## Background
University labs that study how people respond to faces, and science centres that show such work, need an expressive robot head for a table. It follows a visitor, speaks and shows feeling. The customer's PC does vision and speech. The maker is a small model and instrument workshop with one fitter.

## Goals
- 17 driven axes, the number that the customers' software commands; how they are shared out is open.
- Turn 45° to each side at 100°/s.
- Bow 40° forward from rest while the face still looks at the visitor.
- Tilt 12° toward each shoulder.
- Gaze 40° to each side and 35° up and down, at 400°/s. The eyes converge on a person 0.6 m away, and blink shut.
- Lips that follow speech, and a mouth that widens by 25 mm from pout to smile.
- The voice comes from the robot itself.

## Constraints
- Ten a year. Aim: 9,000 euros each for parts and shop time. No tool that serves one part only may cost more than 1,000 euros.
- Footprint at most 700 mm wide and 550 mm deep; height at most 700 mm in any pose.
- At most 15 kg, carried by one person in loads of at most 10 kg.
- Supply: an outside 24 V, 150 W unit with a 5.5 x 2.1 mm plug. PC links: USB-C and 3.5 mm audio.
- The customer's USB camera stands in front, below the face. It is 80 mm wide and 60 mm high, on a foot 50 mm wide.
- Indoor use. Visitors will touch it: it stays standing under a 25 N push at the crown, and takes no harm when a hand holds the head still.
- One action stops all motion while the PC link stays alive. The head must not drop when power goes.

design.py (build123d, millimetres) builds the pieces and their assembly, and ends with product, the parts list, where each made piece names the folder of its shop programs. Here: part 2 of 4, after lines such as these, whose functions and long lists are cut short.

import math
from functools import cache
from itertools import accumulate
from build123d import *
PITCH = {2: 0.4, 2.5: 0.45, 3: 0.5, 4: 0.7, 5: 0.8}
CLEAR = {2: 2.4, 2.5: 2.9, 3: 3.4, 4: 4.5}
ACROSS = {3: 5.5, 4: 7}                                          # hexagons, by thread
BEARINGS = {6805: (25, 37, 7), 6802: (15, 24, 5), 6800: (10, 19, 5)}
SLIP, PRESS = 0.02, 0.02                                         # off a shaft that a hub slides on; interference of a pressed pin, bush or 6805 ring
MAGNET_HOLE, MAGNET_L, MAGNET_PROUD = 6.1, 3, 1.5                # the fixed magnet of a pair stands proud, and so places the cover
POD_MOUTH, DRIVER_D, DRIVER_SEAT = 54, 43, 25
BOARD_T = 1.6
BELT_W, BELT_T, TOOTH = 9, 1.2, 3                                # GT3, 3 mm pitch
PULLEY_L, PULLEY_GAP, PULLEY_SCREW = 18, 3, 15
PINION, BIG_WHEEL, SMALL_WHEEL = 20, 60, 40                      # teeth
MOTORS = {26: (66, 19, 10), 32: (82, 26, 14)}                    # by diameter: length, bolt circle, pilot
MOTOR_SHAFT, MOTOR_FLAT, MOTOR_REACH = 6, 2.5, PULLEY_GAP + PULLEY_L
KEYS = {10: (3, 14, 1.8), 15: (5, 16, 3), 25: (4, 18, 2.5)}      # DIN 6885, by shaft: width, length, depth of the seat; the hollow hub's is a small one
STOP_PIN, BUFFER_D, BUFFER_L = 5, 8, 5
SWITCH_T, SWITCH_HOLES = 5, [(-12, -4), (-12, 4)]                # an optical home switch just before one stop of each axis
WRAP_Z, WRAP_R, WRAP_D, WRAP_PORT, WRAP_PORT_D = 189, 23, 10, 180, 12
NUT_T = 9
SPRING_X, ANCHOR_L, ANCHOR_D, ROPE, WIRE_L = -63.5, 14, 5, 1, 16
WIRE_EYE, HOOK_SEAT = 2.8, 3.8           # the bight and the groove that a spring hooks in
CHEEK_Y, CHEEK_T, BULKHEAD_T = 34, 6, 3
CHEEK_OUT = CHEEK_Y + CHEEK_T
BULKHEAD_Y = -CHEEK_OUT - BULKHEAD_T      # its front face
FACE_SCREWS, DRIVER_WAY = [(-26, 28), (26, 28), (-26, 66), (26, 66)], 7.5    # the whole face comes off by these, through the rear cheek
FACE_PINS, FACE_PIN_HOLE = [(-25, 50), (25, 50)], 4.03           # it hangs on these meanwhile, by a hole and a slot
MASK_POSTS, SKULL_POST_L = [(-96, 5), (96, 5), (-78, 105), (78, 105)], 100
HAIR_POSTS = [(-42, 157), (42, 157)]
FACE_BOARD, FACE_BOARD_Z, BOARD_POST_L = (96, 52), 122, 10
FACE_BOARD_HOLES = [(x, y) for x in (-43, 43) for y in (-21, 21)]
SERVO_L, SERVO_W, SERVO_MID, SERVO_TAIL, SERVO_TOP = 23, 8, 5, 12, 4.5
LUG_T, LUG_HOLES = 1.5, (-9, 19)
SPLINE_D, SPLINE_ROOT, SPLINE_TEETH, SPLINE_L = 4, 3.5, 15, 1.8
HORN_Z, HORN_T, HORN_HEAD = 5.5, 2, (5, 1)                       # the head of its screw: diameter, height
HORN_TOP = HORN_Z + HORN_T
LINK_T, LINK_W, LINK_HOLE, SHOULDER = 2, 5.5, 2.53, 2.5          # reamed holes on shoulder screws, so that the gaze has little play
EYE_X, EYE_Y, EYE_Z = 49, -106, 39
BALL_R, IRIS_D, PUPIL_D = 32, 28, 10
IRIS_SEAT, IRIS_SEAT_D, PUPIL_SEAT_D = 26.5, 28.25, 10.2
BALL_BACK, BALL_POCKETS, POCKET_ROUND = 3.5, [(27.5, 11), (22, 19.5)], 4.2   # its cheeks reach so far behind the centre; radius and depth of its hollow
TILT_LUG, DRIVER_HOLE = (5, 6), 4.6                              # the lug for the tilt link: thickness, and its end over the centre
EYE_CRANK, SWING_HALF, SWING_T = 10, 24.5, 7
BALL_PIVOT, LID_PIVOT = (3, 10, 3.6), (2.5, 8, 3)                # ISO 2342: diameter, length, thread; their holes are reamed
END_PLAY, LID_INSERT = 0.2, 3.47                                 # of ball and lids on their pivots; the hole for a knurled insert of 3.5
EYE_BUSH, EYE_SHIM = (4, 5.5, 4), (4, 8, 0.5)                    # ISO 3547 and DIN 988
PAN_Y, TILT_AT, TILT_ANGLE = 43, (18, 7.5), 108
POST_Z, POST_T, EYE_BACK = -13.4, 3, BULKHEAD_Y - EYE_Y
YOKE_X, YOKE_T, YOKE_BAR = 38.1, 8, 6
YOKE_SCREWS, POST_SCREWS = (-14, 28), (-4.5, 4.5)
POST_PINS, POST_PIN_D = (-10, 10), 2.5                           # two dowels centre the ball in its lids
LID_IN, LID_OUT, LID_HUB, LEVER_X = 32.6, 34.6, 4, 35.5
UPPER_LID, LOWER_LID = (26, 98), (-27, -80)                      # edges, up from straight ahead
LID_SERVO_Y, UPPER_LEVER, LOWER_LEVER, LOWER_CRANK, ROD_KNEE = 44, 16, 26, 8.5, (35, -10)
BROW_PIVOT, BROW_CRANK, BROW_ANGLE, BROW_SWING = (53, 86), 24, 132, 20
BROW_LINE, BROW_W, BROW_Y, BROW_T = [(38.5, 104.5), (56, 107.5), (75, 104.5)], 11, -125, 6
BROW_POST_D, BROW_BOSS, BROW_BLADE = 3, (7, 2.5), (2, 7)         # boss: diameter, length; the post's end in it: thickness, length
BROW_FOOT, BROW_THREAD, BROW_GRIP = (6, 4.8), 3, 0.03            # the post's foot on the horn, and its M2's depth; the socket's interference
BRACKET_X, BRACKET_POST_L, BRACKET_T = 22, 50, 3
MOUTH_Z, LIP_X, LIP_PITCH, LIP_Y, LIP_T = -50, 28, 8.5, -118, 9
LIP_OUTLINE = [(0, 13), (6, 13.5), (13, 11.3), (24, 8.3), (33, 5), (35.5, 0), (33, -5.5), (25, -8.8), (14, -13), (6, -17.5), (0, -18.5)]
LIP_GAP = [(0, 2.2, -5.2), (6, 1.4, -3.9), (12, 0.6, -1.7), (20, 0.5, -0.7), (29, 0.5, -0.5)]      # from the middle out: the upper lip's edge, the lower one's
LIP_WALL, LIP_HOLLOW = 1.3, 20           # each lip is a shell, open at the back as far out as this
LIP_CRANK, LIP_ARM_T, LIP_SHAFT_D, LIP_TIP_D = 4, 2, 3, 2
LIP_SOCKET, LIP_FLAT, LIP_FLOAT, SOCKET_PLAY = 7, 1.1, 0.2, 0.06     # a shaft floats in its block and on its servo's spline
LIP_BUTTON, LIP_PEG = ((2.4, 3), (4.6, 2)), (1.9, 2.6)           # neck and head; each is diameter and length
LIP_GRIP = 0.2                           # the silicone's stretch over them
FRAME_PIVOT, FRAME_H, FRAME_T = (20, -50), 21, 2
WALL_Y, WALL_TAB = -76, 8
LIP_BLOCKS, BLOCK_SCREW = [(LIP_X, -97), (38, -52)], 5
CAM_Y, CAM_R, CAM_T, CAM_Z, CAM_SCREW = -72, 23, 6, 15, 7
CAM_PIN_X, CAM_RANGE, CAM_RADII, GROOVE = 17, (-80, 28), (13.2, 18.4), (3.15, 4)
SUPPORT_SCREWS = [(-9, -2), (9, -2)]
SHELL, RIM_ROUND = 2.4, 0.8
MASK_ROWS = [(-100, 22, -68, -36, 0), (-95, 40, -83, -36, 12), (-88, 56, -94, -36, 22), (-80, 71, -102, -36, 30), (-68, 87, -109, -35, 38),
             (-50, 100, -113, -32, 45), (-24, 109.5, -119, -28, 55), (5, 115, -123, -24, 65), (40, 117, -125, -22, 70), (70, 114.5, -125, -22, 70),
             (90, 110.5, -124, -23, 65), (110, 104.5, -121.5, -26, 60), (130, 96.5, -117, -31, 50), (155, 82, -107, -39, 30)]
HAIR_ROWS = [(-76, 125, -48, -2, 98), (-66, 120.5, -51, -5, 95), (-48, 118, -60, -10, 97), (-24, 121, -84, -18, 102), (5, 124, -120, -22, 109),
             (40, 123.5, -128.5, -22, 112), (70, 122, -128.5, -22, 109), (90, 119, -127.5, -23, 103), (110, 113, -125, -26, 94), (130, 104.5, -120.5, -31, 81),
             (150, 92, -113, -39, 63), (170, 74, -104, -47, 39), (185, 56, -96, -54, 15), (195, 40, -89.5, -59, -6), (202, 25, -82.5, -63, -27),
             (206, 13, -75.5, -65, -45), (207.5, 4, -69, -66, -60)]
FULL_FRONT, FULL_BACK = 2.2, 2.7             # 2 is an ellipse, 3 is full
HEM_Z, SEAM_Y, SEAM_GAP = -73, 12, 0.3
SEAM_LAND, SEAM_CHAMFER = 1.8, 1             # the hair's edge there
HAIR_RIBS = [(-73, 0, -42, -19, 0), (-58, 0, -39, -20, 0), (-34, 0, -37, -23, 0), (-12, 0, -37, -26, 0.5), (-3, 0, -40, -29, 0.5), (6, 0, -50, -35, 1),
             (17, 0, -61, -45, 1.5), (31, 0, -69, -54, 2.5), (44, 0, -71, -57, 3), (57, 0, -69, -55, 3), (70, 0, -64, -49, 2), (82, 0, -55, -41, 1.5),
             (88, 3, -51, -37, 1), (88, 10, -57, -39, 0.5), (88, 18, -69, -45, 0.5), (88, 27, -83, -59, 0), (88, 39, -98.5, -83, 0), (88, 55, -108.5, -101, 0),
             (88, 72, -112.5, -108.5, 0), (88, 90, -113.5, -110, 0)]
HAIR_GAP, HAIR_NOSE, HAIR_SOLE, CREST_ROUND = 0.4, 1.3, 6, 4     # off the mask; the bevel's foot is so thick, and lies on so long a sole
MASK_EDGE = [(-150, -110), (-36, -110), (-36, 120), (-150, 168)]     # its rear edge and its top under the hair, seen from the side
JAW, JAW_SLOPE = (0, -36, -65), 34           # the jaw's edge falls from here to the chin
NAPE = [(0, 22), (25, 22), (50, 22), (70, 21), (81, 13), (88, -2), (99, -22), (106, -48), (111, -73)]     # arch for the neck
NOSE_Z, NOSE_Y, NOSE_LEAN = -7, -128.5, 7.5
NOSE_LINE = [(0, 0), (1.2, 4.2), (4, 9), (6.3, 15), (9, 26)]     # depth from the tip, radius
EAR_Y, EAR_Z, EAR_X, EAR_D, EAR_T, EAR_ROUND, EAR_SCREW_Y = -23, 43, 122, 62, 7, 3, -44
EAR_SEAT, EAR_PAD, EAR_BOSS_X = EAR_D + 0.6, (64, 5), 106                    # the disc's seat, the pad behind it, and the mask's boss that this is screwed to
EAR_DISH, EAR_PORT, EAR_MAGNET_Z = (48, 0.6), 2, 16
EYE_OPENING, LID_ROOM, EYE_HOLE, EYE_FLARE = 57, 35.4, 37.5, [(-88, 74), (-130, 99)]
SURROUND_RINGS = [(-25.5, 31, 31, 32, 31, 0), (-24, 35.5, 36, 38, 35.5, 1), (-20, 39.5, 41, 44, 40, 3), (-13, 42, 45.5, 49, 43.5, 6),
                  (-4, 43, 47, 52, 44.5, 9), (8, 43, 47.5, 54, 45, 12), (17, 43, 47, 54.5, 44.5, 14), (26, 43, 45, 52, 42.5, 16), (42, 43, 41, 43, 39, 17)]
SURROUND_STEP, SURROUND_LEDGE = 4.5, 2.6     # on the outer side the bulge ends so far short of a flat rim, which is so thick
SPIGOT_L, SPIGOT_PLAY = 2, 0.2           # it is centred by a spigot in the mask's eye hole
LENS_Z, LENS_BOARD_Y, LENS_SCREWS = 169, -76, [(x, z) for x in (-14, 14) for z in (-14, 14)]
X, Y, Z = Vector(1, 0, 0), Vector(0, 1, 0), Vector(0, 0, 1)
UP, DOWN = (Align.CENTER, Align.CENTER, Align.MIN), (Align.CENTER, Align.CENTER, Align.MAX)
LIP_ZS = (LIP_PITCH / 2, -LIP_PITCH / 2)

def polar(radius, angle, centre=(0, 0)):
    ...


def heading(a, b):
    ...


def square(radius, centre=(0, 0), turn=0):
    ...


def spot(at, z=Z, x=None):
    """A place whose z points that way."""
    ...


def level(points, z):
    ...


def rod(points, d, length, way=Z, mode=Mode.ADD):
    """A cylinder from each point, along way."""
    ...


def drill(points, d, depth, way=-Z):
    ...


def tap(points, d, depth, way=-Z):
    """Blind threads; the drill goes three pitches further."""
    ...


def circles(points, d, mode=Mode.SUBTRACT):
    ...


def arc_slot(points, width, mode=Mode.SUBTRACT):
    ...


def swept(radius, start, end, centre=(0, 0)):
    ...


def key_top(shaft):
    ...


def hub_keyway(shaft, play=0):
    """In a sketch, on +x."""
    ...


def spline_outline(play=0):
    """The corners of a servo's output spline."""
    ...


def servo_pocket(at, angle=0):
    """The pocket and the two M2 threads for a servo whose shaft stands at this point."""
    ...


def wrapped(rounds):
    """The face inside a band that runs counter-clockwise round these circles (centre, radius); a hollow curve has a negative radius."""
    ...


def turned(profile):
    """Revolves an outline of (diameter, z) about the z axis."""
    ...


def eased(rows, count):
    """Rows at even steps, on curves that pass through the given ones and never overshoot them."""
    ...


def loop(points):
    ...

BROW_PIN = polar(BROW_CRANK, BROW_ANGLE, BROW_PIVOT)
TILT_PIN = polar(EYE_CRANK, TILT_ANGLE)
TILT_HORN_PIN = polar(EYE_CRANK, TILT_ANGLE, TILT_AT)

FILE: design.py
def make_bulkhead():
    """Seen from the front, which is its top."""
    half = [(15, -59), (15, -16), (30, -2), (102, -2), (102, 48), (84, 112), (47, 164), (36, 164), (28, 150)]
    with BuildPart() as bulkhead:
        with BuildSketch() as outline:
            Polygon(*half, *[(-x, z) for x, z in half[::-1]], align=None)
            fillet(outline.vertices(), 5)
            for x, z, w, h in ((52, 16, 42, 22), (58, 64, 54, 30), (62, 91, 20, 12)):     # windows for the leads
                with Locations((x, z), (-x, z)):
                    RectangleRounded(w, h, 5, mode=Mode.SUBTRACT)
            with Locations((0, 120)):
                RectangleRounded(70, 44, 8, mode=Mode.SUBTRACT)
            circles([(0, 14)], 36)
            circles(FACE_PINS[:1], FACE_PIN_HOLE)
            with Locations(FACE_PINS[1]):
                SlotCenterToCenter(1, FACE_PIN_HOLE + 0.1, mode=Mode.SUBTRACT)
            circles(MASK_POSTS + HAIR_POSTS + [(x, MOUTH_Z + z) for x, z in SUPPORT_SCREWS], CLEAR[3])
            circles([(side * (EYE_X + x), EYE_Z) for side in (-1, 1) for x in YOKE_SCREWS], CLEAR[3])
            circles([(x, FACE_BOARD_Z + z) for x, z in FACE_BOARD_HOLES] + [(side * BRACKET_X, BROW_PIVOT[1]) for side in (-1, 1)] + FACE_SCREWS, 3)
        extrude(amount=BULKHEAD_T)
    return bulkhead.part


def make_brow_bracket():
    with BuildPart() as bracket:
        with BuildSketch():
            RectangleRounded(2 * BROW_PIVOT[0] + 26, 14, 4)
            servo_pocket((BROW_PIVOT[0], 0), 180)
            servo_pocket((-BROW_PIVOT[0], 0))
            circles([(-BRACKET_X, 0), (BRACKET_X, 0)], CLEAR[3])
            SlotOverall(28, 6, mode=Mode.SUBTRACT)
        extrude(amount=BRACKET_T)
    return bracket.part


def two_flats(d, thickness, mode=Mode.ADD):
    """In a sketch: a round with two flats along x."""
    with BuildSketch(mode=Mode.PRIVATE) as blade:
        Circle(d / 2)
        Rectangle(2 * d, thickness, mode=Mode.INTERSECT)
    add(blade.sketch, mode=mode)


BROW_LUGS = BULKHEAD_Y - BRACKET_POST_L - BRACKET_T - LUG_T
BLADE_Z = BROW_LUGS - HORN_TOP - BROW_Y - BROW_BOSS[1]


def make_brow_post():
    """A screw clamps its foot on the horn, at z = 0, with the brow set level; the brow is pushed on the blade at its other end."""
    d, (foot, height), end = BROW_POST_D, BROW_FOOT, BLADE_Z + BROW_BLADE[1]
    with BuildPart() as post:
        turned([(0, 0), (foot, 0), (foot, height), (d, height), (d, end - 0.3), (d - 0.6, end), (0, end)])
        with Locations(*[(0, side * (BROW_BLADE[0] / 2 + 1), BLADE_Z) for side in (-1, 1)]):
            Box(2 * d, 2, BROW_BLADE[1], align=UP, mode=Mode.SUBTRACT)
        tap([(0, 0, 0)], 2, BROW_THREAD, Z)
    return post.part


# ================================================================ Eyes, about the ball's centre
def make_eye_post():
    """The eye's fixed part: the swing frame turns on its front end, the pan servo hangs under its middle."""
    top = -YOKE_T / 2
    with BuildPart() as post:
        with BuildSketch(Plane.XY.offset(POST_Z)) as outline:
            Polygon((-4, 0), (4, 0), (4, 30), (23, 36), (23, 50), (13, 53), (13, EYE_BACK), (-13, EYE_BACK), (-13, 36), (-4, 30), align=None)
            fillet([v for v in outline.vertices() if 1 < v.Y < EYE_BACK - 1], 3)
            Circle(4)
            servo_pocket((0, PAN_Y))
        extrude(amount=POST_T)
        with BuildSketch(Plane.XY.offset(POST_Z)):
            Circle(4)
            with Locations((0, EYE_BACK - YOKE_BAR / 2)):
                Rectangle(26, YOKE_BAR)
        extrude(amount=top - POST_Z)
        drill([(0, 0, top)], EYE_BUSH[1] - PRESS, top - POST_Z)
        drill([(x, EYE_BACK - YOKE_BAR / 2, top) for x in POST_PINS], POST_PIN_D - PRESS, top - POST_Z)
        drill([(x, EYE_BACK - YOKE_BAR / 2, top) for x in POST_SCREWS], 2.5, top - POST_Z)
    return post.part


def make_swing_frame():
    """The ball tilts on the ends of its cross bar; the tilt servo lies between its two posts."""
    half, wall = SWING_T / 2, -LUG_T
    screws = [TILT_AT[0] - x for x in LUG_HOLES]
    front, rear = TILT_AT[0] - SERVO_MID - SERVO_L / 2 - 0.2, TILT_AT[0] - SERVO_MID + SERVO_L / 2 + 0.2
    with BuildPart() as frame:
        with BuildSketch(Plane.XY.offset(-half)) as outline:
            Rectangle(2 * SWING_HALF, SWING_T)
            with Locations((wall, 0)):
                Rectangle(6, rear + 5, align=(Align.MAX, Align.MIN))
            fillet([v for v in outline.vertices() if abs(v.Y - half) < 0.01 and abs(v.X) < 10], 2.5)
        extrude(amount=SWING_T)
        with BuildSketch(Plane.XY.offset(half)):
            with Locations((wall, -half)):
                Rectangle(6, front + half, align=(Align.MAX, Align.MIN))
            with Locations((wall, rear)):
                Rectangle(6, 5, align=(Align.MAX, Align.MIN))
        extrude(amount=SERVO_W)
        tap([(0, 0, -half)], 3, 4.5, Z)
        drill([(EYE_CRANK, 0, half)], 2, SWING_T)
        drill([(wall, y, TILT_AT[1]) for y in screws], 2, 6, -X)
        for side in (-1, 1):
            tap([(side * SWING_HALF, 0, 0)], 3, 5, X * -side)
    return frame.part


TILT_LUG_X, BALL_GAP = HORN_TOP + 0.5 + LINK_T, 2 * (SWING_HALF + END_PLAY)
TILT_SEAT = (TILT_LUG_X, TILT_PIN[1], -TILT_PIN[0])


def make_eyeball():
    """It looks along z. Its back is hollowed round the swing frame, but for the two cheeks that it pivots by and the lug for the tilt link."""
    (wide, shallow), (narrow, deep) = BALL_POCKETS
    with BuildPart() as ball:
        Sphere(BALL_R)
        split(bisect_by=Plane.XY.offset(-BALL_BACK))
        Box(BALL_GAP, 2 * BALL_R + 2, BALL_BACK, align=DOWN, mode=Mode.SUBTRACT)
        with BuildSketch() as pocket:
            Circle(wide)
            Rectangle(BALL_GAP, 2 * BALL_R, mode=Mode.INTERSECT)
            with Locations((TILT_LUG_X, TILT_LUG[1])):
                Rectangle(TILT_LUG[0], BALL_R, align=Align.MIN, mode=Mode.SUBTRACT)
            fillet([v for v in pocket.vertices() if math.hypot(v.X, v.Y) > wide - 0.01], POCKET_ROUND)
        extrude(amount=shallow, mode=Mode.SUBTRACT)
        with BuildSketch(Plane.XY.offset(shallow)) as pocket:
            Circle(narrow)
            with Locations((TILT_LUG_X, 0)):
                Rectangle(BALL_R, 2 * BALL_R, align=(Align.MIN, Align.CENTER), mode=Mode.SUBTRACT)
            fillet(pocket.vertices(), POCKET_ROUND)
        extrude(amount=deep - shallow, mode=Mode.SUBTRACT)
        drill([(0, 0, IRIS_SEAT)], IRIS_SEAT_D, BALL_R - IRIS_SEAT, Z)
        drill([(-BALL_R, 0, 0)], BALL_PIVOT[0], 2 * BALL_R, X)
        drill([TILT_SEAT], 3, TILT_LUG[0], X)
        drill([TILT_SEAT], DRIVER_HOLE, 2 * BALL_R, -X)             # the driver's way to the link's screw
    return ball.part


def make_lens(bore, outside):
    """Iris or pupil: a piece of the ball's surface, with a flat back."""
    with BuildPart() as lens:
        Sphere(BALL_R)
        with Locations((0, 0, IRIS_SEAT)):
            add(make_tube(bore, outside, 6), mode=Mode.INTERSECT)
    return lens.part


def make_iris():
    return make_lens(PUPIL_SEAT_D, IRIS_D)


def make_pupil():
    return make_lens(0, PUPIL_D)


LID_SERVO_X = HORN_TOP + HORN_HEAD[1] - LEVER_X


def make_lid_yoke():
    """The right eye's; turned over, the left eye's. The lids pivot on its arms, their servo sits on its two fingers."""
    out, bar = YOKE_X + 3, EYE_BACK - YOKE_BAR
    screws = [LID_SERVO_Y - x for x in LUG_HOLES]
    front, rear = LID_SERVO_Y - SERVO_MID - SERVO_L / 2 - 0.2, LID_SERVO_Y - SERVO_MID + SERVO_L / 2 + 0.2
    with BuildPart() as yoke:
        with BuildSketch(Plane.XY.offset(-YOKE_T / 2)) as outline:
            Polygon((out, -4), (out, EYE_BACK), (-out, EYE_BACK), (-out, -4), (-YOKE_X, -4), (-YOKE_X, front - 5), (LID_SERVO_X, front - 5), (LID_SERVO_X, front),
                    (-YOKE_X, front), (-YOKE_X, rear), (LID_SERVO_X, rear), (LID_SERVO_X, bar), (YOKE_X, bar), (YOKE_X, -4), align=None)
            fillet([v for v in outline.vertices() if 0 < v.Y < EYE_BACK - 1 and (abs(abs(v.X) - YOKE_X) < 0.01 or abs(v.Y - bar) < 0.01)], 1.6)
        extrude(amount=YOKE_T)
        for side in (-1, 1):
            drill([(side * out, 0, 0)], LID_PIVOT[0], 3, X * -side)
        drill([(LID_SERVO_X, y, 0) for y in screws], 2, out + LID_SERVO_X, -X)
        drill([(out, y, 0) for y in screws], 3.5, 3, -X)            # the driver's way to them
        drill([(x, EYE_BACK, 0) for x in YOKE_SCREWS], 3, YOKE_BAR, -Y)
        drill([(x, EYE_BACK - YOKE_BAR / 2, YOKE_T / 2) for x in POST_SCREWS], CLEAR[2.5], YOKE_T)
        drill([(x, EYE_BACK - YOKE_BAR / 2, YOKE_T / 2) for x in POST_PINS], POST_PIN_D + SLIP, YOKE_T)
    return yoke.part


def lid_shell(edges):
    """A spherical shell between two edges, from pole to pole on x."""
    start = Plane.XY.rotated((-max(edges), 0, 0))
    with BuildSketch(start) as section:
        Circle(LID_OUT)
        Circle(LID_IN, mode=Mode.SUBTRACT)
        with Locations((0, -2)):
            Rectangle(80, 40, align=(Align.CENTER, Align.MAX), mode=Mode.INTERSECT)
    revolve(section.sketch, Axis.X, abs(edges[0] - edges[1]))


def make_upper_lid(side):
    """Its hubs take the inserts that the pivots are screwed into."""
    with BuildPart() as lid:
        lid_shell(UPPER_LID)
        for way in (-1, 1):
            rod([(way * LEVER_X, 0, 0)], 2 * LID_HUB, LID_PIVOT[2], X * -way)
        with BuildSketch(Plane.YZ.offset(-LEVER_X)):
            add(wrapped([((0, 0), 3), ((0, UPPER_LEVER), 3.3)]))
        extrude(amount=3)
        drill([(-40, 0, 0)], LID_INSERT, 80, X)
        drill([(-LEVER_X, 0, UPPER_LEVER)], 3, 3, X)
        if side < 0:
            mirror(about=Plane.YZ, mode=Mode.REPLACE)
    return lid.part


def make_lower_lid(side):
    """Its hubs lie outside those of the upper lid."""
    with BuildPart() as lid:
        lid_shell(LOWER_LID)
        with BuildSketch(Plane.YZ.offset(-LEVER_X)):
            add(wrapped([((0, -7), 3), ((0, -LOWER_LEVER), 3.3)]))
        extrude(amount=3)
        for way in (-1, 1):
            with BuildSketch(Plane.YZ.offset(way * LID_IN)):
                Polygon((0, 0), polar(9, 182 - LOWER_LID[0]), polar(9, 240), polar(9, 280), align=None)
            extrude(amount=way * (YOKE_X - END_PLAY - LID_IN))
        drill([(-LEVER_X - END_PLAY, 0, 0)], 2 * LID_HUB + 0.8, 2 * (LEVER_X + END_PLAY), X)
        for way in (-1, 1):
            rod([(way * (LEVER_X + END_PLAY), 0, 0)], 2 * LID_HUB, YOKE_X - LEVER_X - 2 * END_PLAY, X * way)
        drill([(-40, 0, 0)], LID_PIVOT[0], 80, X)
        drill([(-LEVER_X, 0, -LOWER_LEVER)], 3, 3, X)
        if side < 0:
            mirror(about=Plane.YZ, mode=Mode.REPLACE)
    return lid.part


def make_link(*points):
    """A flat link through these points, with an eye at each end."""
    with BuildPart() as link:
        with BuildSketch():
            for a, b in zip(points, points[1:]):
                add(wrapped([(a, LINK_W / 2), (b, LINK_W / 2)]))
            circles([points[0], points[-1]], LINK_HOLE)
        extrude(amount=LINK_T)
    return link.part


def make_pan_link():
    return make_link((0, 0), (PAN_Y, 0))


def make_tilt_link():
    return make_link(TILT_PIN, TILT_HORN_PIN)


def make_upper_rod():
    return make_link((0, 0), (LID_SERVO_Y, 0))


def make_lower_rod():
    return make_link((0, -LOWER_LEVER), ROD_KNEE, (LID_SERVO_Y, LOWER_CRANK))


# ================================================================ Mouth, about its middle height
WALL_X = LIP_X + SERVO_MID
BLOCK_SCREWS = [(x + dx, y) for x, y in LIP_BLOCKS for dx in (-BLOCK_SCREW, BLOCK_SCREW)]
SPLINE_Y = WALL_Y - FRAME_T / 2 - LUG_T       # the top of the lip servos' lugs


def make_lip_plate(top):
    """The right frame's top or bottom plate; turned over, the left frame's."""
    with BuildPart() as plate:
        with BuildSketch() as outline:
            Polygon((19, -100), (37, -100), (52, -82), (52, -62), (47, -45), (15, -45), (13, -72), (15, -84), align=None)
            fillet(outline.vertices(), 3)
            for x, y, w, h in ((35, -65, 22, 12), (29, -86, 14, 9)):
                with Locations((x, y)):
                    RectangleRounded(w, h, 2.5, mode=Mode.SUBTRACT)
            with Locations((WALL_X, WALL_Y)):
                Rectangle(WALL_TAB + 0.2, FRAME_T + 0.15, mode=Mode.SUBTRACT)
            circles([FRAME_PIVOT], 3.03)
            circles(BLOCK_SCREWS, CLEAR[2] if top else 2)
            if top:
                circles([(CAM_PIN_X, CAM_Y)], 3 - PRESS)
        extrude(amount=FRAME_T)
    return plate.part


def make_lip_wall():
    """The cross wall for two stacked servos; its tabs stand in the plates."""
    with BuildPart() as wall:
        with BuildSketch():
            Rectangle(36, FRAME_H)
            Rectangle(WALL_TAB, FRAME_H + 2 * FRAME_T)
            RectangleRounded(SERVO_L + 0.4, LIP_PITCH + SERVO_W + 0.4, 1.5, mode=Mode.SUBTRACT)
            circles([(x - SERVO_MID, z) for x in LUG_HOLES for z in LIP_ZS], 2)
        extrude(amount=FRAME_T)
    return wall.part


def make_lip_block():
    """The shafts run in the front one; the rear one only spaces the plates."""
    with BuildPart() as block:
        with BuildSketch():
            Rectangle(16, FRAME_H)
            circles([(0, z) for z in LIP_ZS], LIP_SHAFT_D + LIP_FLOAT)
        extrude(amount=6)
        drill([(x, FRAME_H / 2, 3) for x in (-BLOCK_SCREW, BLOCK_SCREW)], CLEAR[2], FRAME_H, -Y)
    return block.part


def make_lip_support():
    """The cam's servo sits in its nose; the frames pivot on its two posts."""
    half, seat = FRAME_H / 2 - 0.1, CAM_Z - HORN_TOP - LUG_T
    x, y = FRAME_PIVOT
    with BuildPart() as support:
        with BuildSketch(Plane.XY.offset(-half)) as outline:
            add(wrapped([((x, y), 4), ((11, BULKHEAD_Y - 2), 2), ((-11, BULKHEAD_Y - 2), 2), ((-x, y), 4)]))
            with Locations((0, y - 17.5)):
                Rectangle(14, 35)
            fillet([v for v in outline.vertices() if abs(abs(v.X) - 7) < 0.01], 3.5)
            with Locations((0, CAM_Y + SERVO_MID)):       # longer than the servo, for the cutter's radius
                RectangleRounded(SERVO_W + 1.4, SERVO_L + 0.8, 3.1, mode=Mode.SUBTRACT)
        extrude(amount=half + seat)
        tap([(0, CAM_Y + y, seat) for y in LUG_HOLES], 2, 6)
        rod([(x, y, seat), (-x, y, seat)], 8, half - seat)
        drill([(x, y, half), (-x, y, half)], 3 - PRESS, 2 * half)
        tap([(sx, BULKHEAD_Y, sz) for sx, sz in SUPPORT_SCREWS], 3, 6, -Y)
    return support.part


CAM_GROOVE = [polar(CAM_RADII[0], -CAM_RANGE[0]), (CAM_PIN_X, 0), polar(CAM_RADII[1], -CAM_RANGE[1])]


def make_lip_cam():
    """Its two curved grooves are underneath."""
    with BuildPart() as cam:
        Cylinder(CAM_R, CAM_T, align=UP)
        with BuildSketch():
            for way in (-1, 1):
                arc = Edge.make_three_point_arc(*[(way * x, way * y) for x, y in CAM_GROOVE])
                ends = [heading(tuple(arc.arc_center), tuple(arc @ t)) for t in (0, 1)]
                arc_slot(swept(arc.radius, ends[0] + 4, ends[0] - (ends[0] - ends[1]) % 360 - 4, tuple(arc.arc_center)), GROOVE[0], Mode.ADD)
        extrude(amount=GROOVE[1], mode=Mode.SUBTRACT)
        drill([(x, 0, CAM_T) for x in (-CAM_SCREW, CAM_SCREW)], CLEAR[2], CAM_T)
        drill([(0, 0, CAM_T)], 6, CAM_T)
    return cam.part


SOCKET_Z, SOCKET_END, ARM_Z = HORN_Z + 0.1, SPLINE_Y - LIP_BLOCKS[0][1] - 3 - LIP_FLOAT, SPLINE_Y - LIP_Y - LIP_ARM_T

def make_lip_shaft():
    """From the top of its servo's lugs forward. The splined socket is shut in between servo and block; the arm sits on the flat, and the peg goes into the lip."""
    d, end, (peg, reach) = LIP_SHAFT_D - SLIP, ARM_Z + LIP_ARM_T, LIP_PEG
    with BuildPart() as shaft:
        turned([(0, SOCKET_Z), (LIP_SOCKET, SOCKET_Z), (LIP_SOCKET, SOCKET_END), (d, SOCKET_END), (d, end - 0.2), (d - 0.4, end), (peg, end),
                (peg, end + reach - 0.3), (peg - 0.6, end + reach), (0, end + reach)])
        with Locations((-LIP_FLAT, 0, ARM_Z)):
            Box(1, d, LIP_ARM_T, align=(Align.MAX, Align.CENTER, Align.MIN), mode=Mode.SUBTRACT)
        drill([(0, 0, SOCKET_Z)], SPLINE_ROOT, 5, Z)
        with BuildSketch(Plane.XY.offset(SOCKET_Z)):
            Polygon(*spline_outline(SOCKET_PLAY), align=None)
        extrude(amount=3, mode=Mode.SUBTRACT)
    return shaft.part


def make_lip_arm():
    """The shaft's flat drives it; retaining compound keeps it on."""
    with BuildPart() as arm:
        with BuildSketch():
            with Locations((LIP_CRANK / 2, 0)):
                SlotCenterToCenter(LIP_CRANK, 4.8)
            circles([(0, 0)], LIP_SHAFT_D + 0.06)
            with Locations((LIP_FLAT + 0.04, 0)):
                Rectangle(1, LIP_SHAFT_D, align=(Align.MIN, Align.CENTER))
            circles([(LIP_CRANK, 0)], LIP_TIP_D)
        extrude(amount=LIP_ARM_T)
    return arm.part


def make_lip_pin():
    """Its shoulder is z = 0; the lips button over its head."""
    (neck, under), (head, height) = LIP_BUTTON
    with BuildPart() as pin:
        turned([(0, -LIP_ARM_T), (LIP_TIP_D - 0.4, -LIP_ARM_T), (LIP_TIP_D + PRESS, 0.3 - LIP_ARM_T), (LIP_TIP_D + PRESS, 0), (neck, 0), (neck, under),
                (head, under), (head, under + height), (0, under + height)])
    return pin.part


def lips_body(wall=0):
    """The outside of both lips as one, or with a wall the room inside."""
    outline = LIP_OUTLINE + [(-x, z) for x, z in LIP_OUTLINE[-2:0:-1]]
    rings = [(0, 0, 0), (3, 0.2, 10), (5.5, 0.9, 25), (7.5, 2.2, 45), (LIP_T, 4.5, 80)]      # depth, inset, lean of the skin
    sections = []
    for depth, inset, lean in rings:
        inward, back = polar(wall, lean)
        sections.append(loop([(x * (1 - inset / 35), back - depth, z * (1 - inset / 13) - inward * min(max(z / 5, -1), 1)) for x, z in outline]))
    return Solid.make_loft(sections)


def lip_gap(wall=0, mode=Mode.ADD):
    """In a sketch: the mouth's opening, or with a wall the lips' inner skins too."""
    edges = [both_sides([(row[0], row[k] + way * wall) for row in LIP_GAP]) for k, way in ((1, 1), (2, -1))]
    rim = [Edge.make_spline([Vector(at) for at in edge]) for edge in edges] + [Edge.make_line(edges[0][end], edges[1][end]) for end in (0, -1)]
    add(Face(Wire(rim)), mode=mode)


def make_lips():
    """Two hollow lips of Shore A 15, joined at their solid corners; their back is y = 0. Each end sits on a button and a peg, so that it turns with its crank and the lip bows.
    The widest smile stretches them with 2.3 N, which asks 0.08 N m of the cam's servo."""
    (neck, under), (head, height) = LIP_BUTTON
    button = LIP_X - LIP_CRANK
    with BuildPart() as lips:
        add(lips_body())
        with BuildPart(mode=Mode.SUBTRACT):
            with BuildSketch(Plane.XZ):
                Rectangle(2 * LIP_HOLLOW, 60)
                lip_gap(LIP_WALL, Mode.SUBTRACT)
            extrude(amount=LIP_T)
            add(lips_body(LIP_WALL), mode=Mode.INTERSECT)
        with BuildSketch(Plane.XZ):
            lip_gap()
        extrude(amount=LIP_T + 1, mode=Mode.SUBTRACT)
        for d, x, start, depth in ((neck, button, 0, under), (head, button, under, height + 0.1), (LIP_PEG[0], LIP_X, 0, LIP_PEG[1] + 0.1)):
            drill([(side * x, -start, z) for side in (-1, 1) for z in LIP_ZS], d - LIP_GRIP, depth, -Y)
    return lips.part


# ================================================================ Head shells
def head_section(z, half, front, mid, back):
    """A level outline of the head, from the nape round."""
    points = []
    for k in range(20):
        s, c = math.sin(k * math.pi / 10), math.cos(k * math.pi / 10)
        n, depth = (FULL_BACK, back - mid) if c > 0 else (FULL_FRONT, mid - front)
        r = (abs(s) ** n + abs(c) ** n) ** (-1 / n)
        points.append((half * r * s, mid + depth * r * c, z))
    return loop(points)


@cache
def head_body(which, wall=0.0):
    """The solid under the mask or the hair; with a wall, the room inside it."""
    rows, inner = eased({"mask": MASK_ROWS, "hair": HAIR_ROWS}[which], 24), []
    for k, (z, half, front, mid, back) in enumerate(rows):
        a, b = rows[max(k - 1, 0)], rows[min(k + 1, len(rows) - 1)]
        side, fore, aft = (math.atan2(u, b[0] - a[0]) for u in (a[1] - b[1], b[2] - a[2], a[4] - b[4]))
        drop = wall * math.sin(side)
        inset = lambda lean: (wall - drop * math.sin(lean)) / math.cos(lean)
        inner.append((z - drop, half - inset(side), front + inset(fore), mid, back - inset(aft)))
    return Solid.make_loft([head_section(*row) for row in inner])


def skin_at(which, start, way, wall=0):
    """Where a ray leaves the skin, and the normal there."""
    return max(head_body(which, wall).find_intersection_points(Axis(start, way)), key=lambda hit: hit[0].dot(way))


def trim(shell, which, rays, toward, rounded=False):
    """Cuts a shell square to its skin, along the line where these rays leave it; what lies toward that side stays."""
    hits = [skin_at(which, *ray) for ray in rays]
    beyond = lambda end, before: (end[0] + (end[0] - before[0]).normalized() * 8, end[1])
    hits = [beyond(hits[0], hits[1]), *hits, beyond(hits[-1], hits[-2])]
    steps = list(accumulate((b[0] - a[0]).length for a, b in zip(hits, hits[1:])))
    sides = [Edge.make_spline([at + normal * height for at, normal in hits], parameters=[0, *steps]) for height in (3, -6)]
    halves = shell.part.solid().split(Face.make_surface_from_curves(*sides), Keep.ALL)
    add(max(halves, key=lambda half: half.center().dot(toward)), mode=Mode.REPLACE)
    if rounded:
        at, normal = hits[len(hits) // 2]
        rim = shell.faces().sort_by(lambda face: face.distance_to(at - normal * SHELL / 2))[0]
        fillet([edge for edge in rim.edges() if edge.length > 20], RIM_ROUND)


def both_sides(line):
    return [(-x, z) for x, z in line[:0:-1]] + line


def web(at, d, way, out, mode=Mode.ADD):
    """A boss from that point along way, drawn out to one side."""
    with BuildSketch(Plane(at, out, way)) as outline:
        SlotCenterPoint((25, 0), (0, 0), d)
    extrude(outline.sketch, 100, mode=mode)


def outward(which, at, way):
    normal = skin_at(which, at, way)[1]
    return normal - way * normal.dot(way)


def bosses(which, points, d, way, out=None):
    """Bosses from these points along way, each tied to the shell's wall by a web as thick as itself."""
    with BuildPart(mode=Mode.PRIVATE) as posts:
        for at in points:
            web(at, d, way, out or outward(which, at, way))
        add(head_body(which, SHELL / 2), mode=Mode.INTERSECT)
    add(posts.part)


def eye_hole(side, play=0):
    """It flares outward, square to the cheek."""
    return Solid.make_loft([Wire.make_ellipse(width / 2 - play, EYE_HOLE - play, Plane((side * (EYE_X - EYE_HOLE + width / 2), y, EYE_Z), X, Y)) for y, width in EYE_FLARE])


@cache
def make_mask():
    posts = [(x, BULKHEAD_Y, z) for x, z in MASK_POSTS]
    with BuildPart() as mask:
        add(head_body("mask"))
        nose = Plane((0, NOSE_Y, NOSE_Z), (0, *polar(1, NOSE_LEAN)), X)
        with BuildSketch(nose):
            with BuildLine():
                Spline(*NOSE_LINE, tangents=((0, 1), (0.25, 1)))
                Polyline(NOSE_LINE[-1], (14, NOSE_LINE[-1][1]), (14, 0), (0, 0))
            make_face()
        revolve(axis=Axis(nose.origin, nose.x_dir))
        add(head_body("mask", SHELL), mode=Mode.SUBTRACT)
        with BuildSketch(Plane.YZ):
            Polygon(*MASK_EDGE, align=None)
        extrude(amount=140, both=True, mode=Mode.INTERSECT)
        trim(mask, "mask", [(JAW, X.rotate(Axis.Z, -angle).rotate(Axis.X, JAW_SLOPE)) for angle in range(0, 181, 12)], Z, rounded=True)
        bosses("mask", posts, 9, -Y)
        drill(posts, 4, 7, -Y)
        for side in (-1, 1):
            boss = [(side * EAR_BOSS_X, EAR_SCREW_Y, EAR_Z)]
            rod(boss, 8, EAR_X - EAR_PAD[1] - EAR_BOSS_X - 0.15, X * side)
            drill(boss, 2.4, EAR_X - EAR_BOSS_X, X * side)
        for side in (-1, 1):
            add(eye_hole(side), mode=Mode.SUBTRACT)
            with Locations(Pos(side * (EYE_X + YOKE_X), EYE_Y + 12, EYE_Z) * Rot(0, 0, side * 38)):
                Box(14, 20, 21, mode=Mode.SUBTRACT)      # room for the lids' outer hubs
        with BuildSketch(Plane.XZ.offset(70)):
            for side in (-1, 1):
                arc_slot([(side * x, z) for x, z in swept(BROW_CRANK, BROW_ANGLE - BROW_SWING, BROW_ANGLE + BROW_SWING + 4, BROW_PIVOT)], BROW_POST_D + 1, Mode.ADD)
                with Locations(*[(side * 24.5, MOUTH_Z + z) for z in LIP_ZS]):       # the mask comes off over the lip cranks
                    SlotOverall(21, 5.2)
        extrude(amount=70, mode=Mode.SUBTRACT)
    return mask.part


def hair_rib(z, angle, foot, crest, lift):
    """A section of the hair from the mask back to the seam. Gives its edges' points: nose, bevel, crest, skin, seam, chamfer, inside, the bevel's back, sole."""
    out, centre = X.rotate(Axis.Y, -angle), Vector(0, EAR_Y, z)
    on = lambda which, y, wall=0: skin_at(which, (0, y, z), out, wall)[0]

    def skin(start, end, wall):
        a, b = (math.atan2((at - centre).Y, (at - centre).dot(out)) for at in (on("hair", start, wall), on("hair", end, wall)))
        return [skin_at("hair", centre, out * math.cos(t := a + (b - a) * k / 10) + Y * math.sin(t), wall)[0] for k in range(11)]

    toe = on("mask", foot, -HAIR_GAP)
    along = (on("mask", foot + 1, -HAIR_GAP) - toe).normalized()
    nose, heel = toe + (out * along.Y - Y * along.dot(out)) * HAIR_NOSE, toe + along * HAIR_SOLE
    peak = on("hair", crest)
    back = (on("hair", crest + 1) - peak).normalized() * CREST_ROUND
    outer = [at + out * lift * (1 - k / 10) ** 2 for k, at in enumerate(skin(crest + back.Y, SEAM_Y, 0))]
    inner = skin(crest + back.Y / 2 + 1, SEAM_Y - SEAM_CHAMFER, SHELL)
    land = outer[-1] - out * SEAM_LAND
    peak += out * lift
    shoulder = peak + (nose - peak).normalized() * CREST_ROUND
    return [[toe, nose], [nose, shoulder], [shoulder, (shoulder + peak * 2 + outer[0]) / 4, outer[0]], outer,
            [outer[-1], land], [land, inner[-1]], inner[::-1], [inner[0], heel], [heel, toe]]


def hair_shell():
    """Lofted through its ribs, from one hem over the crown to the other."""
    rows = HAIR_RIBS + [(z, 180 - angle, *rest) for z, angle, *rest in HAIR_RIBS[-2::-1]]
    right = [hair_rib(*row) for row in eased(rows, 61)[:31]]
    left = [[[Vector(-at.X, at.Y, at.Z) for at in edge] for edge in rib] for rib in right[-2::-1]]
    return Solid.make_loft([Wire([Edge.make_spline(edge, parameters=list(range(len(edge)))) for edge in rib]) for rib in right + left])


@cache
def make_hair():
    posts = [(x, BULKHEAD_Y, z) for x, z in HAIR_POSTS]
    lens = [(x, LENS_BOARD_Y, LENS_Z + z) for x, z in LENS_SCREWS]
    with BuildPart() as hair:
        add(hair_shell())
        bosses("hair", posts, 9, -Y)
        drill(posts, 4, 7, -Y)
        bosses("hair", lens, 5.5, -Y, Z)
        drill(lens, 1.8, 7, -Y)
        bosses("hair", [(0, LENS_BOARD_Y - 20.5, LENS_Z)], 18, -Y, Z)
        drill([(0, LENS_BOARD_Y, LENS_Z)], 7, 40, -Y)
        with Locations(spot((0, LENS_BOARD_Y - 22, LENS_Z), -Y)):
            Cone(3.5, 9, 14, align=UP, mode=Mode.SUBTRACT)
        for side in (-1, 1):
            way = X * -side
            rod([(side * EAR_X, EAR_Y, EAR_Z)], *EAR_PAD, way)
            with Locations(spot((side * EAR_X, EAR_Y, EAR_Z), -way)):
                Cone(EAR_SEAT / 2, EAR_SEAT / 2 + EAR_T / 2, EAR_T, align=UP, mode=Mode.SUBTRACT)
            drill([(side * EAR_X, EAR_Y, EAR_Z + EAR_MAGNET_Z)], MAGNET_HOLE, MAGNET_L - MAGNET_PROUD, way)
            drill([(side * EAR_X, EAR_Y, EAR_Z)], 12.4, 1.6, way)        # the microphone's seat
            drill([(side * EAR_X, EAR_Y, EAR_Z)], 10, 12, way)
            drill([(side * EAR_X, EAR_SCREW_Y, EAR_Z)], 6.5, 2.5, way)
            drill([(side * EAR_X, EAR_SCREW_Y, EAR_Z)], CLEAR[3], 12, way)
    return hair.part


SKULL_SEAT = SKULL_POST_L - CHEEK_OUT


@cache
def make_skull():
    """The rear cover."""
    posts = [(x, SKULL_SEAT, z) for x, z in MASK_POSTS]
    with BuildPart() as skull:
        add(head_body("hair"))
        add(head_body("hair", SHELL), mode=Mode.SUBTRACT)
        with Locations((0, SEAM_Y + SEAM_GAP, HEM_Z)):
            Box(300, 300, 300, align=(Align.CENTER, Align.MIN, Align.MIN), mode=Mode.INTERSECT)
        trim(skull, "hair", [((x, 0, z), Y) for x, z in both_sides(NAPE)], Z)
        bosses("hair", posts, 12, Y)
        drill(posts, CLEAR[3], 3, Y)
        for at in posts:                                 # pockets for the screws' heads
            web(Vector(at) + Y * 3, 7, Y, outward("hair", at, Y), Mode.SUBTRACT)
    return skull.part


def surround_ring(depth, inward, up, outward, down, tip):
    points = []
    for k in range(16):
        s, c = math.sin(k * math.pi / 8), math.cos(k * math.pi / 8)
        high, peak = (up if s > 0 else down), max(c, 0) ** 4
        across = inward if c < 0 else (high + outward) / 2 + (outward - high) / 2 * peak
        points.append((EYE_X + c * across, EYE_Y + depth, EYE_Z + s * high + tip * peak))
    return loop(points)


def surround_body(more, step):
    """Grown by so much up, down and inward; its outer side is drawn in by step, the more the deeper."""
    rings = [(depth, inward + more, up + more, outward - step * min((depth - SURROUND_RINGS[0][0]) / 20, 1), down + more, tip)
             for depth, inward, up, outward, down, tip in eased(SURROUND_RINGS, 14)]
    return Solid.make_loft([surround_ring(*ring) for ring in rings])


@cache
def make_surround(side):
    with BuildPart() as surround:
        add(surround_body(-0.6, 0))                                  # the flat rim, which shows on the outer side only
        add(head_body("mask", -SURROUND_LEDGE), mode=Mode.INTERSECT)
        add(head_body("mask", -0.1), mode=Mode.SUBTRACT)
        fillet(surround.edges().sort_by(SortBy.LENGTH)[-1], RIM_ROUND)
        with BuildPart() as bulge:
            add(surround_body(0, SURROUND_STEP))
            add(head_body("mask", -0.1), mode=Mode.SUBTRACT)
            fillet(bulge.edges().sort_by(SortBy.LENGTH)[-1], RIM_ROUND)
        with BuildPart():                                            # the spigot
            add(eye_hole(1, SPIGOT_PLAY))
            add(head_body("mask", -1), mode=Mode.INTERSECT)
            add(head_body("mask", SPIGOT_L), mode=Mode.SUBTRACT)
        with Locations((EYE_X, EYE_Y, EYE_Z)):
            Sphere(LID_ROOM, rotation=(0, 90, 0), mode=Mode.SUBTRACT)
        drill([(EYE_X, EYE_Y, EYE_Z)], EYE_OPENING, 40, -Y)
        drill([(EYE_X, EYE_Y - 1, EYE_Z)], 2 * LID_ROOM + 0.4, 50, Y)
        with BuildSketch(Plane.XZ.offset(-EYE_Y + 10)):              # room for the lids' outer hubs
            with Locations((EYE_X + YOKE_X - 4, EYE_Z)):
                RectangleRounded(16, 20, 3)
        extrude(amount=-50, mode=Mode.SUBTRACT)
        if side < 0:
            mirror(about=Plane.YZ, mode=Mode.REPLACE)
    return surround.part


BROW_SOCKET = Plane((BROW_PIN[0], BROW_Y + BROW_BOSS[1], BROW_PIN[1]), X.rotate(Axis.Y, -BROW_ANGLE), -Y)


def make_brow(side):
    """Its socket grips the post's blade; it pulls off, so that the mask can."""
    with BuildPart() as brow:
        with BuildSketch(Plane.XZ.offset(-BROW_Y)):
            arc_slot(BROW_LINE, BROW_W, Mode.ADD)
        extrude(amount=BROW_T)
        fillet(brow.faces().sort_by(Axis.Y)[0].edges(), 3)
        rod([BROW_SOCKET.origin], *BROW_BOSS, -Y)
        with BuildSketch(BROW_SOCKET):
            two_flats(BROW_POST_D - BROW_GRIP, BROW_BLADE[0] - BROW_GRIP)
        extrude(amount=BROW_BLADE[1] + 0.1, mode=Mode.SUBTRACT)
        if side < 0:
            mirror(about=Plane.YZ, mode=Mode.REPLACE)
    return brow.part


def make_ear():
    with BuildPart() as ear:
        Cylinder(EAR_D / 2, EAR_T, align=UP)
        fillet(ear.edges().sort_by(Axis.Z)[-1], EAR_ROUND)
        with Locations((0, 0, EAR_T)):
            Cone(EAR_DISH[0] / 2 - 1, EAR_DISH[0] / 2, EAR_DISH[1], align=DOWN, mode=Mode.SUBTRACT)
        drill([(EAR_MAGNET_Z, 0, 0)], MAGNET_HOLE, MAGNET_L + MAGNET_PROUD, Z)
        drill([(0, 0, 0)], EAR_PORT, EAR_T, Z)
    return ear.part


# ================================================================ Bought parts
def socket(top, across, depth):
    with BuildSketch(Plane.XY.offset(top)) as key:
        RegularPolygon(across / 2, 6, major_radius=False)
    extrude(key.sketch, -depth, mode=Mode.SUBTRACT)


def make_screw(standard, d, length):
    tip, key = 0.12 * d, {2: 1.5, 2.5: 2, 3: 2.5, 4: 3}.get(d, 0)
    shank = [(0, -length), (d - 2 * tip, -length), (d, tip - length)]
    with BuildPart() as screw:
        if standard == "ISO4762":
            head = {2: 3.8, 2.5: 4.5, 3: 5.5, 4: 7}[d]
            turned(shank + [(d, 0), (head, 0), (head, 0.9 * d), (0.9 * head, d), (0, d)])
            socket(d, key, 0.55 * d)
        elif standard == "ISO10642":
            turned(shank + [(d, -0.62 * d), (2.24 * d, 0), (0, 0)])
            socket(0, key - 0.5, 0.44 * d)
        elif standard == "ISO7380":
            turned(shank + [(d, 0), (1.9 * d, 0), (1.9 * d, 0.08 * d), (1.55 * d, 0.33 * d), (0.9 * d, 0.55 * d), (0, 0.55 * d)])
            socket(0.55 * d, key - 0.5, 0.33 * d)
        elif standard == "horn":
            turned(shank + [(d, 0), (HORN_HEAD[0], 0), HORN_HEAD, (0, HORN_HEAD[1])])
            socket(HORN_HEAD[1], 1.3, 0.8)
        elif standard == "ISO4026":
            turned(shank + [(d, 0), (0, 0)])
            socket(0, d / 2, d / 2)
        else:
            turned([(0, -length), (0.2 * d, -length), (d, 0.8 * d - length), (d, 0), (1.9 * d, 0), (1.9 * d, 0.48 * d), (1.25 * d, 0.83 * d), (0, 0.83 * d)])
            with Locations((0, 0, 0.83 * d)):
                for turn in (0, 90):
                    Box(d, 0.2 * d, 0.8 * d, rotation=(0, 0, turn), mode=Mode.SUBTRACT)
    return screw.part


def make_shoulder_screw(d, length, thread, reach, head):
    """Its shoulder seats at z = 0."""
    with BuildPart() as screw:
        turned([(0, -reach), (thread, -reach), (thread, 0), (d, 0), (d, length), (head, length), (head, length + 0.3 * head), (0, length + 0.3 * head)])
        socket(length + 0.3 * head, d / 2, 0.25 * head)
    return screw.part


def make_tube(bore, outside, length, align=UP):
    with BuildPart() as tube:
        Cylinder(outside / 2, length, align=align)
        if bore:
            Cylinder(bore / 2, length, align=align, mode=Mode.SUBTRACT)
    return tube.part


def make_dowel(d, length):
    with BuildPart() as dowel:
        Cylinder(d / 2, length, align=UP)
        chamfer(dowel.edges().filter_by(GeomType.CIRCLE), 0.1 * d)
    return dowel.part


def make_spring_pin(d, length):
    """About its middle, as it sits in its hole; free, it is 10% thicker."""
    with BuildPart() as pin:
        add(make_tube(0.6 * d, d + 0.05, length, Align.CENTER))
        chamfer(pin.edges().filter_by(GeomType.CIRCLE).group_by(SortBy.RADIUS)[-1], 0.1 * d)
        Box(d, 0.1 * d, length, align=(Align.MIN, Align.CENTER, Align.CENTER), mode=Mode.SUBTRACT)
    return pin.part


def make_shank_screw(d, length, reach):
    """Headless, with a slot; its thread goes down from z = 0."""
    with BuildPart() as screw:
        turned([(0, -reach), (d - 0.6, -reach), (d, 0.3 - reach), (d, 0), (d - 0.05, 0), (d - 0.05, length - reach), (0, length - reach)])
        with Locations((0, 0, length - reach)):
            Box(4, 0.4, 0.9, align=DOWN, mode=Mode.SUBTRACT)
    return screw.part


def make_key(shaft, form):
    width, length, _ = KEYS[shaft]
    with BuildPart() as key:
        with BuildSketch():
            (SlotOverall if form == "A" else Rectangle)(length, width)
        extrude(amount=width)
    return key.part


def make_bearing_ring(bearing, inner):
    bore, outside, width = BEARINGS[bearing]
    race = bore + 0.32 * (outside - bore)
    return make_tube(bore, race, width) if inner else make_tube(race + 0.4, outside, width)


def make_nut(d, across, height):
    with BuildPart() as nut:
        with BuildSketch():
            RegularPolygon(across / 2, 6, major_radius=False)
            circles([(0, 0)], d)
        extrude(amount=height)
    return nut.part


def make_lock_nut():
    with BuildPart() as nut:
        add(make_tube(25, 38, NUT_T))
        with PolarLocations(19, 4):
            Box(4, 5, 2 * NUT_T, mode=Mode.SUBTRACT)
    return nut.part


def make_standoff(d, length, stud):
    """Hexagonal, with its stud down from z = 0."""
    with BuildPart() as standoff:
        with BuildSketch():
            RegularPolygon(ACROSS[d] / 2, 6, major_radius=False)
        extrude(amount=length)
        rod([(0, 0, 0)], d, stud, -Z)
        drill([(0, 0, length)], d, 8)
    return standoff.part


def tip_radius(teeth):
    return teeth * TOOTH / math.pi / 2 - 0.38


def hub_radius(teeth, bore):
    return bore / 2 + (5 if teeth == PINION else 6)


def screw_seat(teeth, bore):
    """Where a pulley's set screw bears: on the motor shaft's flat, or on the key."""
    return MOTOR_FLAT if teeth == PINION else key_top(bore)


def make_pulley(teeth, bore):
    """The hub is on top, with its set screw on +x. A pinion has flanges and a flat in its bore; a wheel has a keyway and no flanges, so that the belt slides on."""
    tip = tip_radius(teeth)
    with BuildPart() as pulley:
        with BuildSketch():
            Circle(tip)
            with PolarLocations(tip - 0.25, teeth):
                Circle(0.95, mode=Mode.SUBTRACT)
        extrude(amount=BELT_W + 3)
        if teeth == PINION:
            rod([(0, 0, 0), (0, 0, BELT_W + 2)], 2 * tip + 4, 1)
        rod([(0, 0, 0)], 2 * hub_radius(teeth, bore), PULLEY_L)
        with BuildSketch():
            Circle(tip + 3)
            circles([(0, 0)], bore)
            if teeth == PINION:
                with Locations((MOTOR_FLAT + SLIP, 0)):
                    Rectangle(1, bore, align=(Align.MIN, Align.CENTER))
            else:
                hub_keyway(bore)
        extrude(amount=PULLEY_L, mode=Mode.INTERSECT)
        drill([(0, 0, PULLEY_SCREW)], 4, tip, X)
    return pulley.part


def make_belt(teeth, span):
    """From its wheel at the origin to the motor's pulley on +x; the teeth are left out."""
    with BuildPart() as belt:
        with BuildSketch(Plane.XY.offset(1.5)):
            for more, mode in ((BELT_T, Mode.ADD), (0.01, Mode.SUBTRACT)):
                add(wrapped([((0, 0), tip_radius(teeth) + more), ((span, 0), tip_radius(PINION) + more)]), mode=mode)
        extrude(amount=BELT_W)
    return belt.part


def make_motor(size):
    """Encoder, DC motor and planetary gearhead; the gearhead's face is z = 0."""
    length, bolts, pilot = MOTORS[size]
    gear = -0.45 * length
    with BuildPart() as motor:
        turned([(0, -length), (size - 6, -length), (size - 6, 6 - length), (size - 2, 6 - length), (size - 2, gear), (size, gear), (size, 0), (pilot, 0), (pilot, 2), (0, 2)])
        drill([(0, 0, 2)], MOTOR_SHAFT + 0.1, 10)
        drill(level(square(bolts / 2), 0), 3, 6)
    return motor.part


def make_motor_shaft():
    with BuildPart() as shaft:
        rod([(0, 0, -7.9)], MOTOR_SHAFT, MOTOR_REACH + 7.9)
        with Locations((MOTOR_FLAT, 0, MOTOR_REACH)):
            Box(2, MOTOR_SHAFT, PULLEY_L + 0.5, align=(Align.MIN, Align.CENTER, Align.MAX), mode=Mode.SUBTRACT)
    return shaft.part


def make_servo():
    with BuildPart() as servo:
        with BuildSketch(Plane.XY.offset(-SERVO_TAIL)):
            with Locations((SERVO_MID, 0)):
                RectangleRounded(SERVO_L, SERVO_W, 1.5)
        extrude(amount=SERVO_TAIL + SERVO_TOP)
        with BuildSketch():
            with Locations((SERVO_MID, 0)):
                RectangleRounded(SERVO_L + 9.5, SERVO_W - 2, 2)
            circles([(x, 0) for x in LUG_HOLES], 2.2)
        extrude(amount=-LUG_T)
        drill([(0, 0, SERVO_TOP)], SPLINE_D + 0.1, 4)
    return servo.part


def make_servo_shaft():
    with BuildPart() as shaft:
        rod([(0, 0, HORN_Z)], SPLINE_D, HORN_Z - SERVO_TOP + 3.9, -Z)
        with BuildSketch(Plane.XY.offset(HORN_Z)):
            Polygon(*spline_outline(), align=None)
        extrude(amount=SPLINE_L)
        drill([(0, 0, HORN_Z + SPLINE_L)], 2, 5)
    return shaft.part


def make_horn(holes, d, sunk):
    """A servo's arm, with its holes on x. One that a rod passes over is so much thicker, and takes the head of its screw in."""
    with BuildPart() as horn:
        with BuildSketch():
            for x in {min(*holes, 0), max(holes)} - {0}:
                add(wrapped([((0, 0), 3.5), ((x, 0), d + 0.4)]))
            if sunk:
                Circle(HORN_HEAD[0] / 2 + 1.7)
            circles([(x, 0) for x in holes], d)
            Polygon(*spline_outline(SLIP), align=None, mode=Mode.SUBTRACT)
        extrude(amount=HORN_T + sunk)
        if sunk:
            drill([(0, 0, HORN_T)], HORN_HEAD[0] + 0.5, sunk, Z)
    return horn.part


def make_wire():
    """A loop of wire rope, closed by a swaged sleeve. It lies round the anchor at the origin and, a quarter turned, round the spring's hook."""
    large, small = (ANCHOR_D + ROPE) / 2 + 0.02, (WIRE_EYE + ROPE) / 2
    with BuildPart() as wire:
        for x, at, axis in ((0, (large, 0), Z), (WIRE_L, (0, small), Y)):
            with BuildSketch(Plane.YZ.offset(x)):
                circles([at], ROPE, Mode.ADD)
            revolve(axis=Axis((x, 0, 0), axis), revolution_arc=180)
        for way in (-1, 1):
            start, run = Vector(0, way * large, 0), Vector(WIRE_L, -way * large, way * small)
            rod([start - run * 0.01], ROPE - 0.05, 1.02 * run.length, run.normalized())
        rod([start + run * 0.3], 2.2, 4, run.normalized())
    return wire.part


def make_wrap():
    """Corrugated conduit round the hub's post, open toward +y."""
    with BuildPart() as wrap:
        for k in range(24):
            with BuildSketch(Plane.XZ.rotated((0, 0, 156 + 10 * k))):
                circles([(WRAP_R, 0)], WRAP_D, Mode.ADD)
                circles([(WRAP_R, 0)], WRAP_D - 3)
            revolve(axis=Axis.Z, revolution_arc=6)
        with BuildSketch(Plane.XZ.rotated((0, 0, 155))):
            circles([(WRAP_R, 0)], WRAP_D - 2, Mode.ADD)
            circles([(WRAP_R, 0)], WRAP_D - 3.5)
        revolve(axis=Axis.Z, revolution_arc=238)
    return wrap.part


def make_port_bush():
    """Its crush ribs are drawn as a plain surface."""
    with BuildPart() as bush:
        turned([(WRAP_PORT_D - 2, -8), (WRAP_PORT_D - 0.4, -8), (WRAP_PORT_D + 0.08, -7), (WRAP_PORT_D + 0.08, 0), (WRAP_PORT_D + 2, 0), (WRAP_PORT_D + 2, 1), (WRAP_PORT_D - 2, 1)])
    return bush.part


def make_switch():
    """The flag comes from +x, and ends its travel at the origin."""
    with BuildPart() as switch:
        with BuildSketch():
            with Locations((-7, 0)):
                Rectangle(16, 13.4)
            Rectangle(10, 6, mode=Mode.SUBTRACT)
            circles(SWITCH_HOLES, 2.2)
        extrude(amount=SWITCH_T)
    return switch.part


def make_driver():
    """A 40 mm loudspeaker; the back of its rim is z = 0."""
    with BuildPart() as driver:
        turned([(0, -17), (22, -17), (22, -9), (36, -2), (36, 0), (DRIVER_D, 0), (DRIVER_D, 1.5), (38, 1.5), (36, 2.5), (33, 2.5), (31, 1), (14, -3.5), (9, -1.8), (0, -1)])
    return driver.part


def make_deck_camera():
    with BuildPart() as camera:
        with BuildSketch(Plane.XZ.offset(-12)):          # microphone bar
            Polygon((-40, 35), (0, 32), (40, 35), (40, 60), (-40, 60), align=None)
        extrude(amount=23)
        fillet([e for e in camera.edges() if abs(e.center().X) > 1 or e.center().Z > 50], 4)
        with BuildSketch(Plane.XY.offset(24)):           # lens barrel
            Polygon((0, -26), (7, -26), (8, -28), (11, -28), (12.5, -21), (16, -16), (17.5, -6), (15, 8), (8, 14), (0, 14), align=None)
        revolve(axis=Axis((0, 0, 24), Y))
        with BuildSketch():                              # foot
            Ellipse(25, 14)
            with Locations((0, -5)):
                RectangleRounded(22, 31, 2)
            for side in (-1, 1):
                for corners in (((13, 2.5), (21, 4.5), (13, 9)), ((13, -2.5), (13, -9), (21, -4.5))):
                    Polygon(*[(side * x, y) for x, y in corners][::side], align=None, mode=Mode.SUBTRACT)
        extrude(amount=4)
        with Locations((0, -4, 0)):
            Box(20, 26, 12, align=UP)
        with BuildSketch(Plane.XZ.offset(11)):           # the microphones' grille, and the two lamps
            with Locations((0, 49.5)):
                RectangleRounded(70, 11, 2)
            circles([(-21, 40), (21, 40)], 3, Mode.ADD)
        extrude(amount=-0.6, mode=Mode.SUBTRACT)
        with Locations(spot((0, -26, 24), Y)):           # the lens
            Cone(6, 3, 3, align=UP, mode=Mode.SUBTRACT)
    return camera.part


def make_board_camera():
    """The board's front is z = 0; the lens is an M12 one."""
    with BuildPart() as camera:
        with BuildSketch():
            RectangleRounded(32, 32, 2)
            circles(LENS_SCREWS, 2.4)
        extrude(amount=-BOARD_T)
        Box(16, 16, 6, align=UP)
        Cylinder(7, 20, align=UP)
    return camera.part


def make_jack():
    with BuildPart() as jack:
        turned([(0, -16), (9, -16), (9, -10), (12, -10), (12, 0), (14, 0), (14, 2), (5.6, 2), (5.6, -9), (2, -9), (2, -2), (0, -2)])
    return jack.part


def make_usb_socket():
    with BuildPart() as usb:
        turned([(0, -16), (10, -16), (10, -10), (12, -10), (12, 0), (16, 0), (16, 2), (0, 2)])
        with BuildSketch(Plane.XY.offset(2)):
            SlotOverall(8.4, 2.6)
        extrude(amount=-6.2, mode=Mode.SUBTRACT)
    return usb.part


def make_audio_socket():
    with BuildPart() as jack:
        turned([(0, -16), (6.5, -16), (6.5, -8), (8, -8), (8, 0), (10.5, 0), (10.5, 2), (3.6, 2), (3.6, -12), (0, -12)])
    return jack.part


def make_fitting(profile):
    """A round panel part; the panel's face is z = 0."""
    with BuildPart() as fitting:
        turned([(0, profile[0][1]), *profile, (0, profile[-1][1])])
    return fitting.part


# ================================================================ The list of pieces
WHITE, LILAC, BLACK = "white paint", "#b595d2 paint", "black plastic"
ALU, SHEET, STAINLESS, ACETAL = "aluminium 6061-T6", "aluminium 5052-H32", "stainless steel 303", "acetal (POM)"
SERVO = "digital servo 8 mm, metal gears, 6 V 0.6 A, 0.38 N m, 83 rpm, travel 120 degrees, 15-tooth spline"
GEARMOTOR = {26: "DC gear motor 26 mm, 24 V 15 W, planetary 100:1, 1.3 N m, ball bearings for 180 N at 10 mm, 512-count encoder",
             32: "DC gear motor 32 mm, 24 V 30 W, planetary 100:1, 2 N m, ball bearings for 300 N at 10 mm, 512-count encoder"}
pieces, makers = {}, {}


def made(name, material, finish, maker, *sizes, **more):
    pieces[name], makers[name] = {"folder": name.lower().replace(" ", "_"), "material": material, "finish": finish, **more}, (maker, sizes)


def bought(name, what, maker, *sizes, **more):
    pieces[name], makers[name] = {"bought": what, **more}, (maker, sizes)
    return name

def thread(d, start, end, male=False, pitch=None):
    return {"male": male, "d": d, "pitch": pitch or PITCH[d], "from": list(start), "to": list(end)}


def screw(kind, d, length):
    """Threads in metal get threadlocker; screws that touch acrylic or ABS, which it cracks, go in dry."""
    standard = {"Cap": "ISO4762", "Sunk": "ISO10642", "Button": "ISO7380", "Set": "ISO4026", "Tapping": "TAPPING"}[kind]
    size = f"{'' if kind == 'Tapping' else 'M'}{d}x{length}"
    return bought(f"{kind} screw {size}", f"{standard} {size}", make_screw, standard, d, length)


def dowel(d, length):
    return bought(f"Dowel {d}x{length}", f"ISO2338 {d}x{length}", make_dowel, d, length)


def stop_pin(length):
    return bought(f"Stop pin {STOP_PIN}x{length}", f"hardened dowel pin {STOP_PIN} x {length}, DIN 6325", make_dowel, STOP_PIN, length, material="bearing steel 100Cr6", finish="steel")


def spring_pin(d, length):
    return bought(f"Spring pin {d}x{length}", f"slotted spring pin {d} x {length}, ISO 8752", make_spring_pin, d, length, material="spring steel", finish="blackened steel")


def insert(d, length):
    return bought(f"Insert M{d}x{length}", f"INSERT M{d}x{length}", make_tube, d, d + 1, length, DOWN)


def standoff(d, length, stud, material=ALU, finish="aluminium"):
    return bought(f"Standoff M{d}x{length}", f"hexagon spacer M{d} x {length}, male and female", make_standoff, d, length, stud, material=material, finish=finish,
                  threads=[thread(d, (0, 0, 0), (0, 0, -stud), True), thread(d, (0, 0, length), (0, 0, length - 8))])


def pulley(teeth, bore):
    what = f"timing pulley GT3, 3 mm pitch, {teeth} teeth, 9 wide, bore {bore} with " + ("flat, two flanges" if teeth == PINION else "keyway, no flanges")
    root = screw_seat(teeth, bore) + (SLIP if teeth == PINION else 0.3)
    return bought(f"Pulley {teeth}T bore {bore}", what, make_pulley, teeth, bore, material=ALU, finish="aluminium",
                  threads=[thread(4, (hub_radius(teeth, bore), 0, PULLEY_SCREW), (root, 0, PULLEY_SCREW))])


def key(shaft, form):
    width, length, _ = KEYS[shaft]
    return bought(f"Key {width}x{length}", f"parallel key {width} x {width} x {length}, DIN 6885 {form}", make_key, shaft, form, material="steel C45", finish="steel")
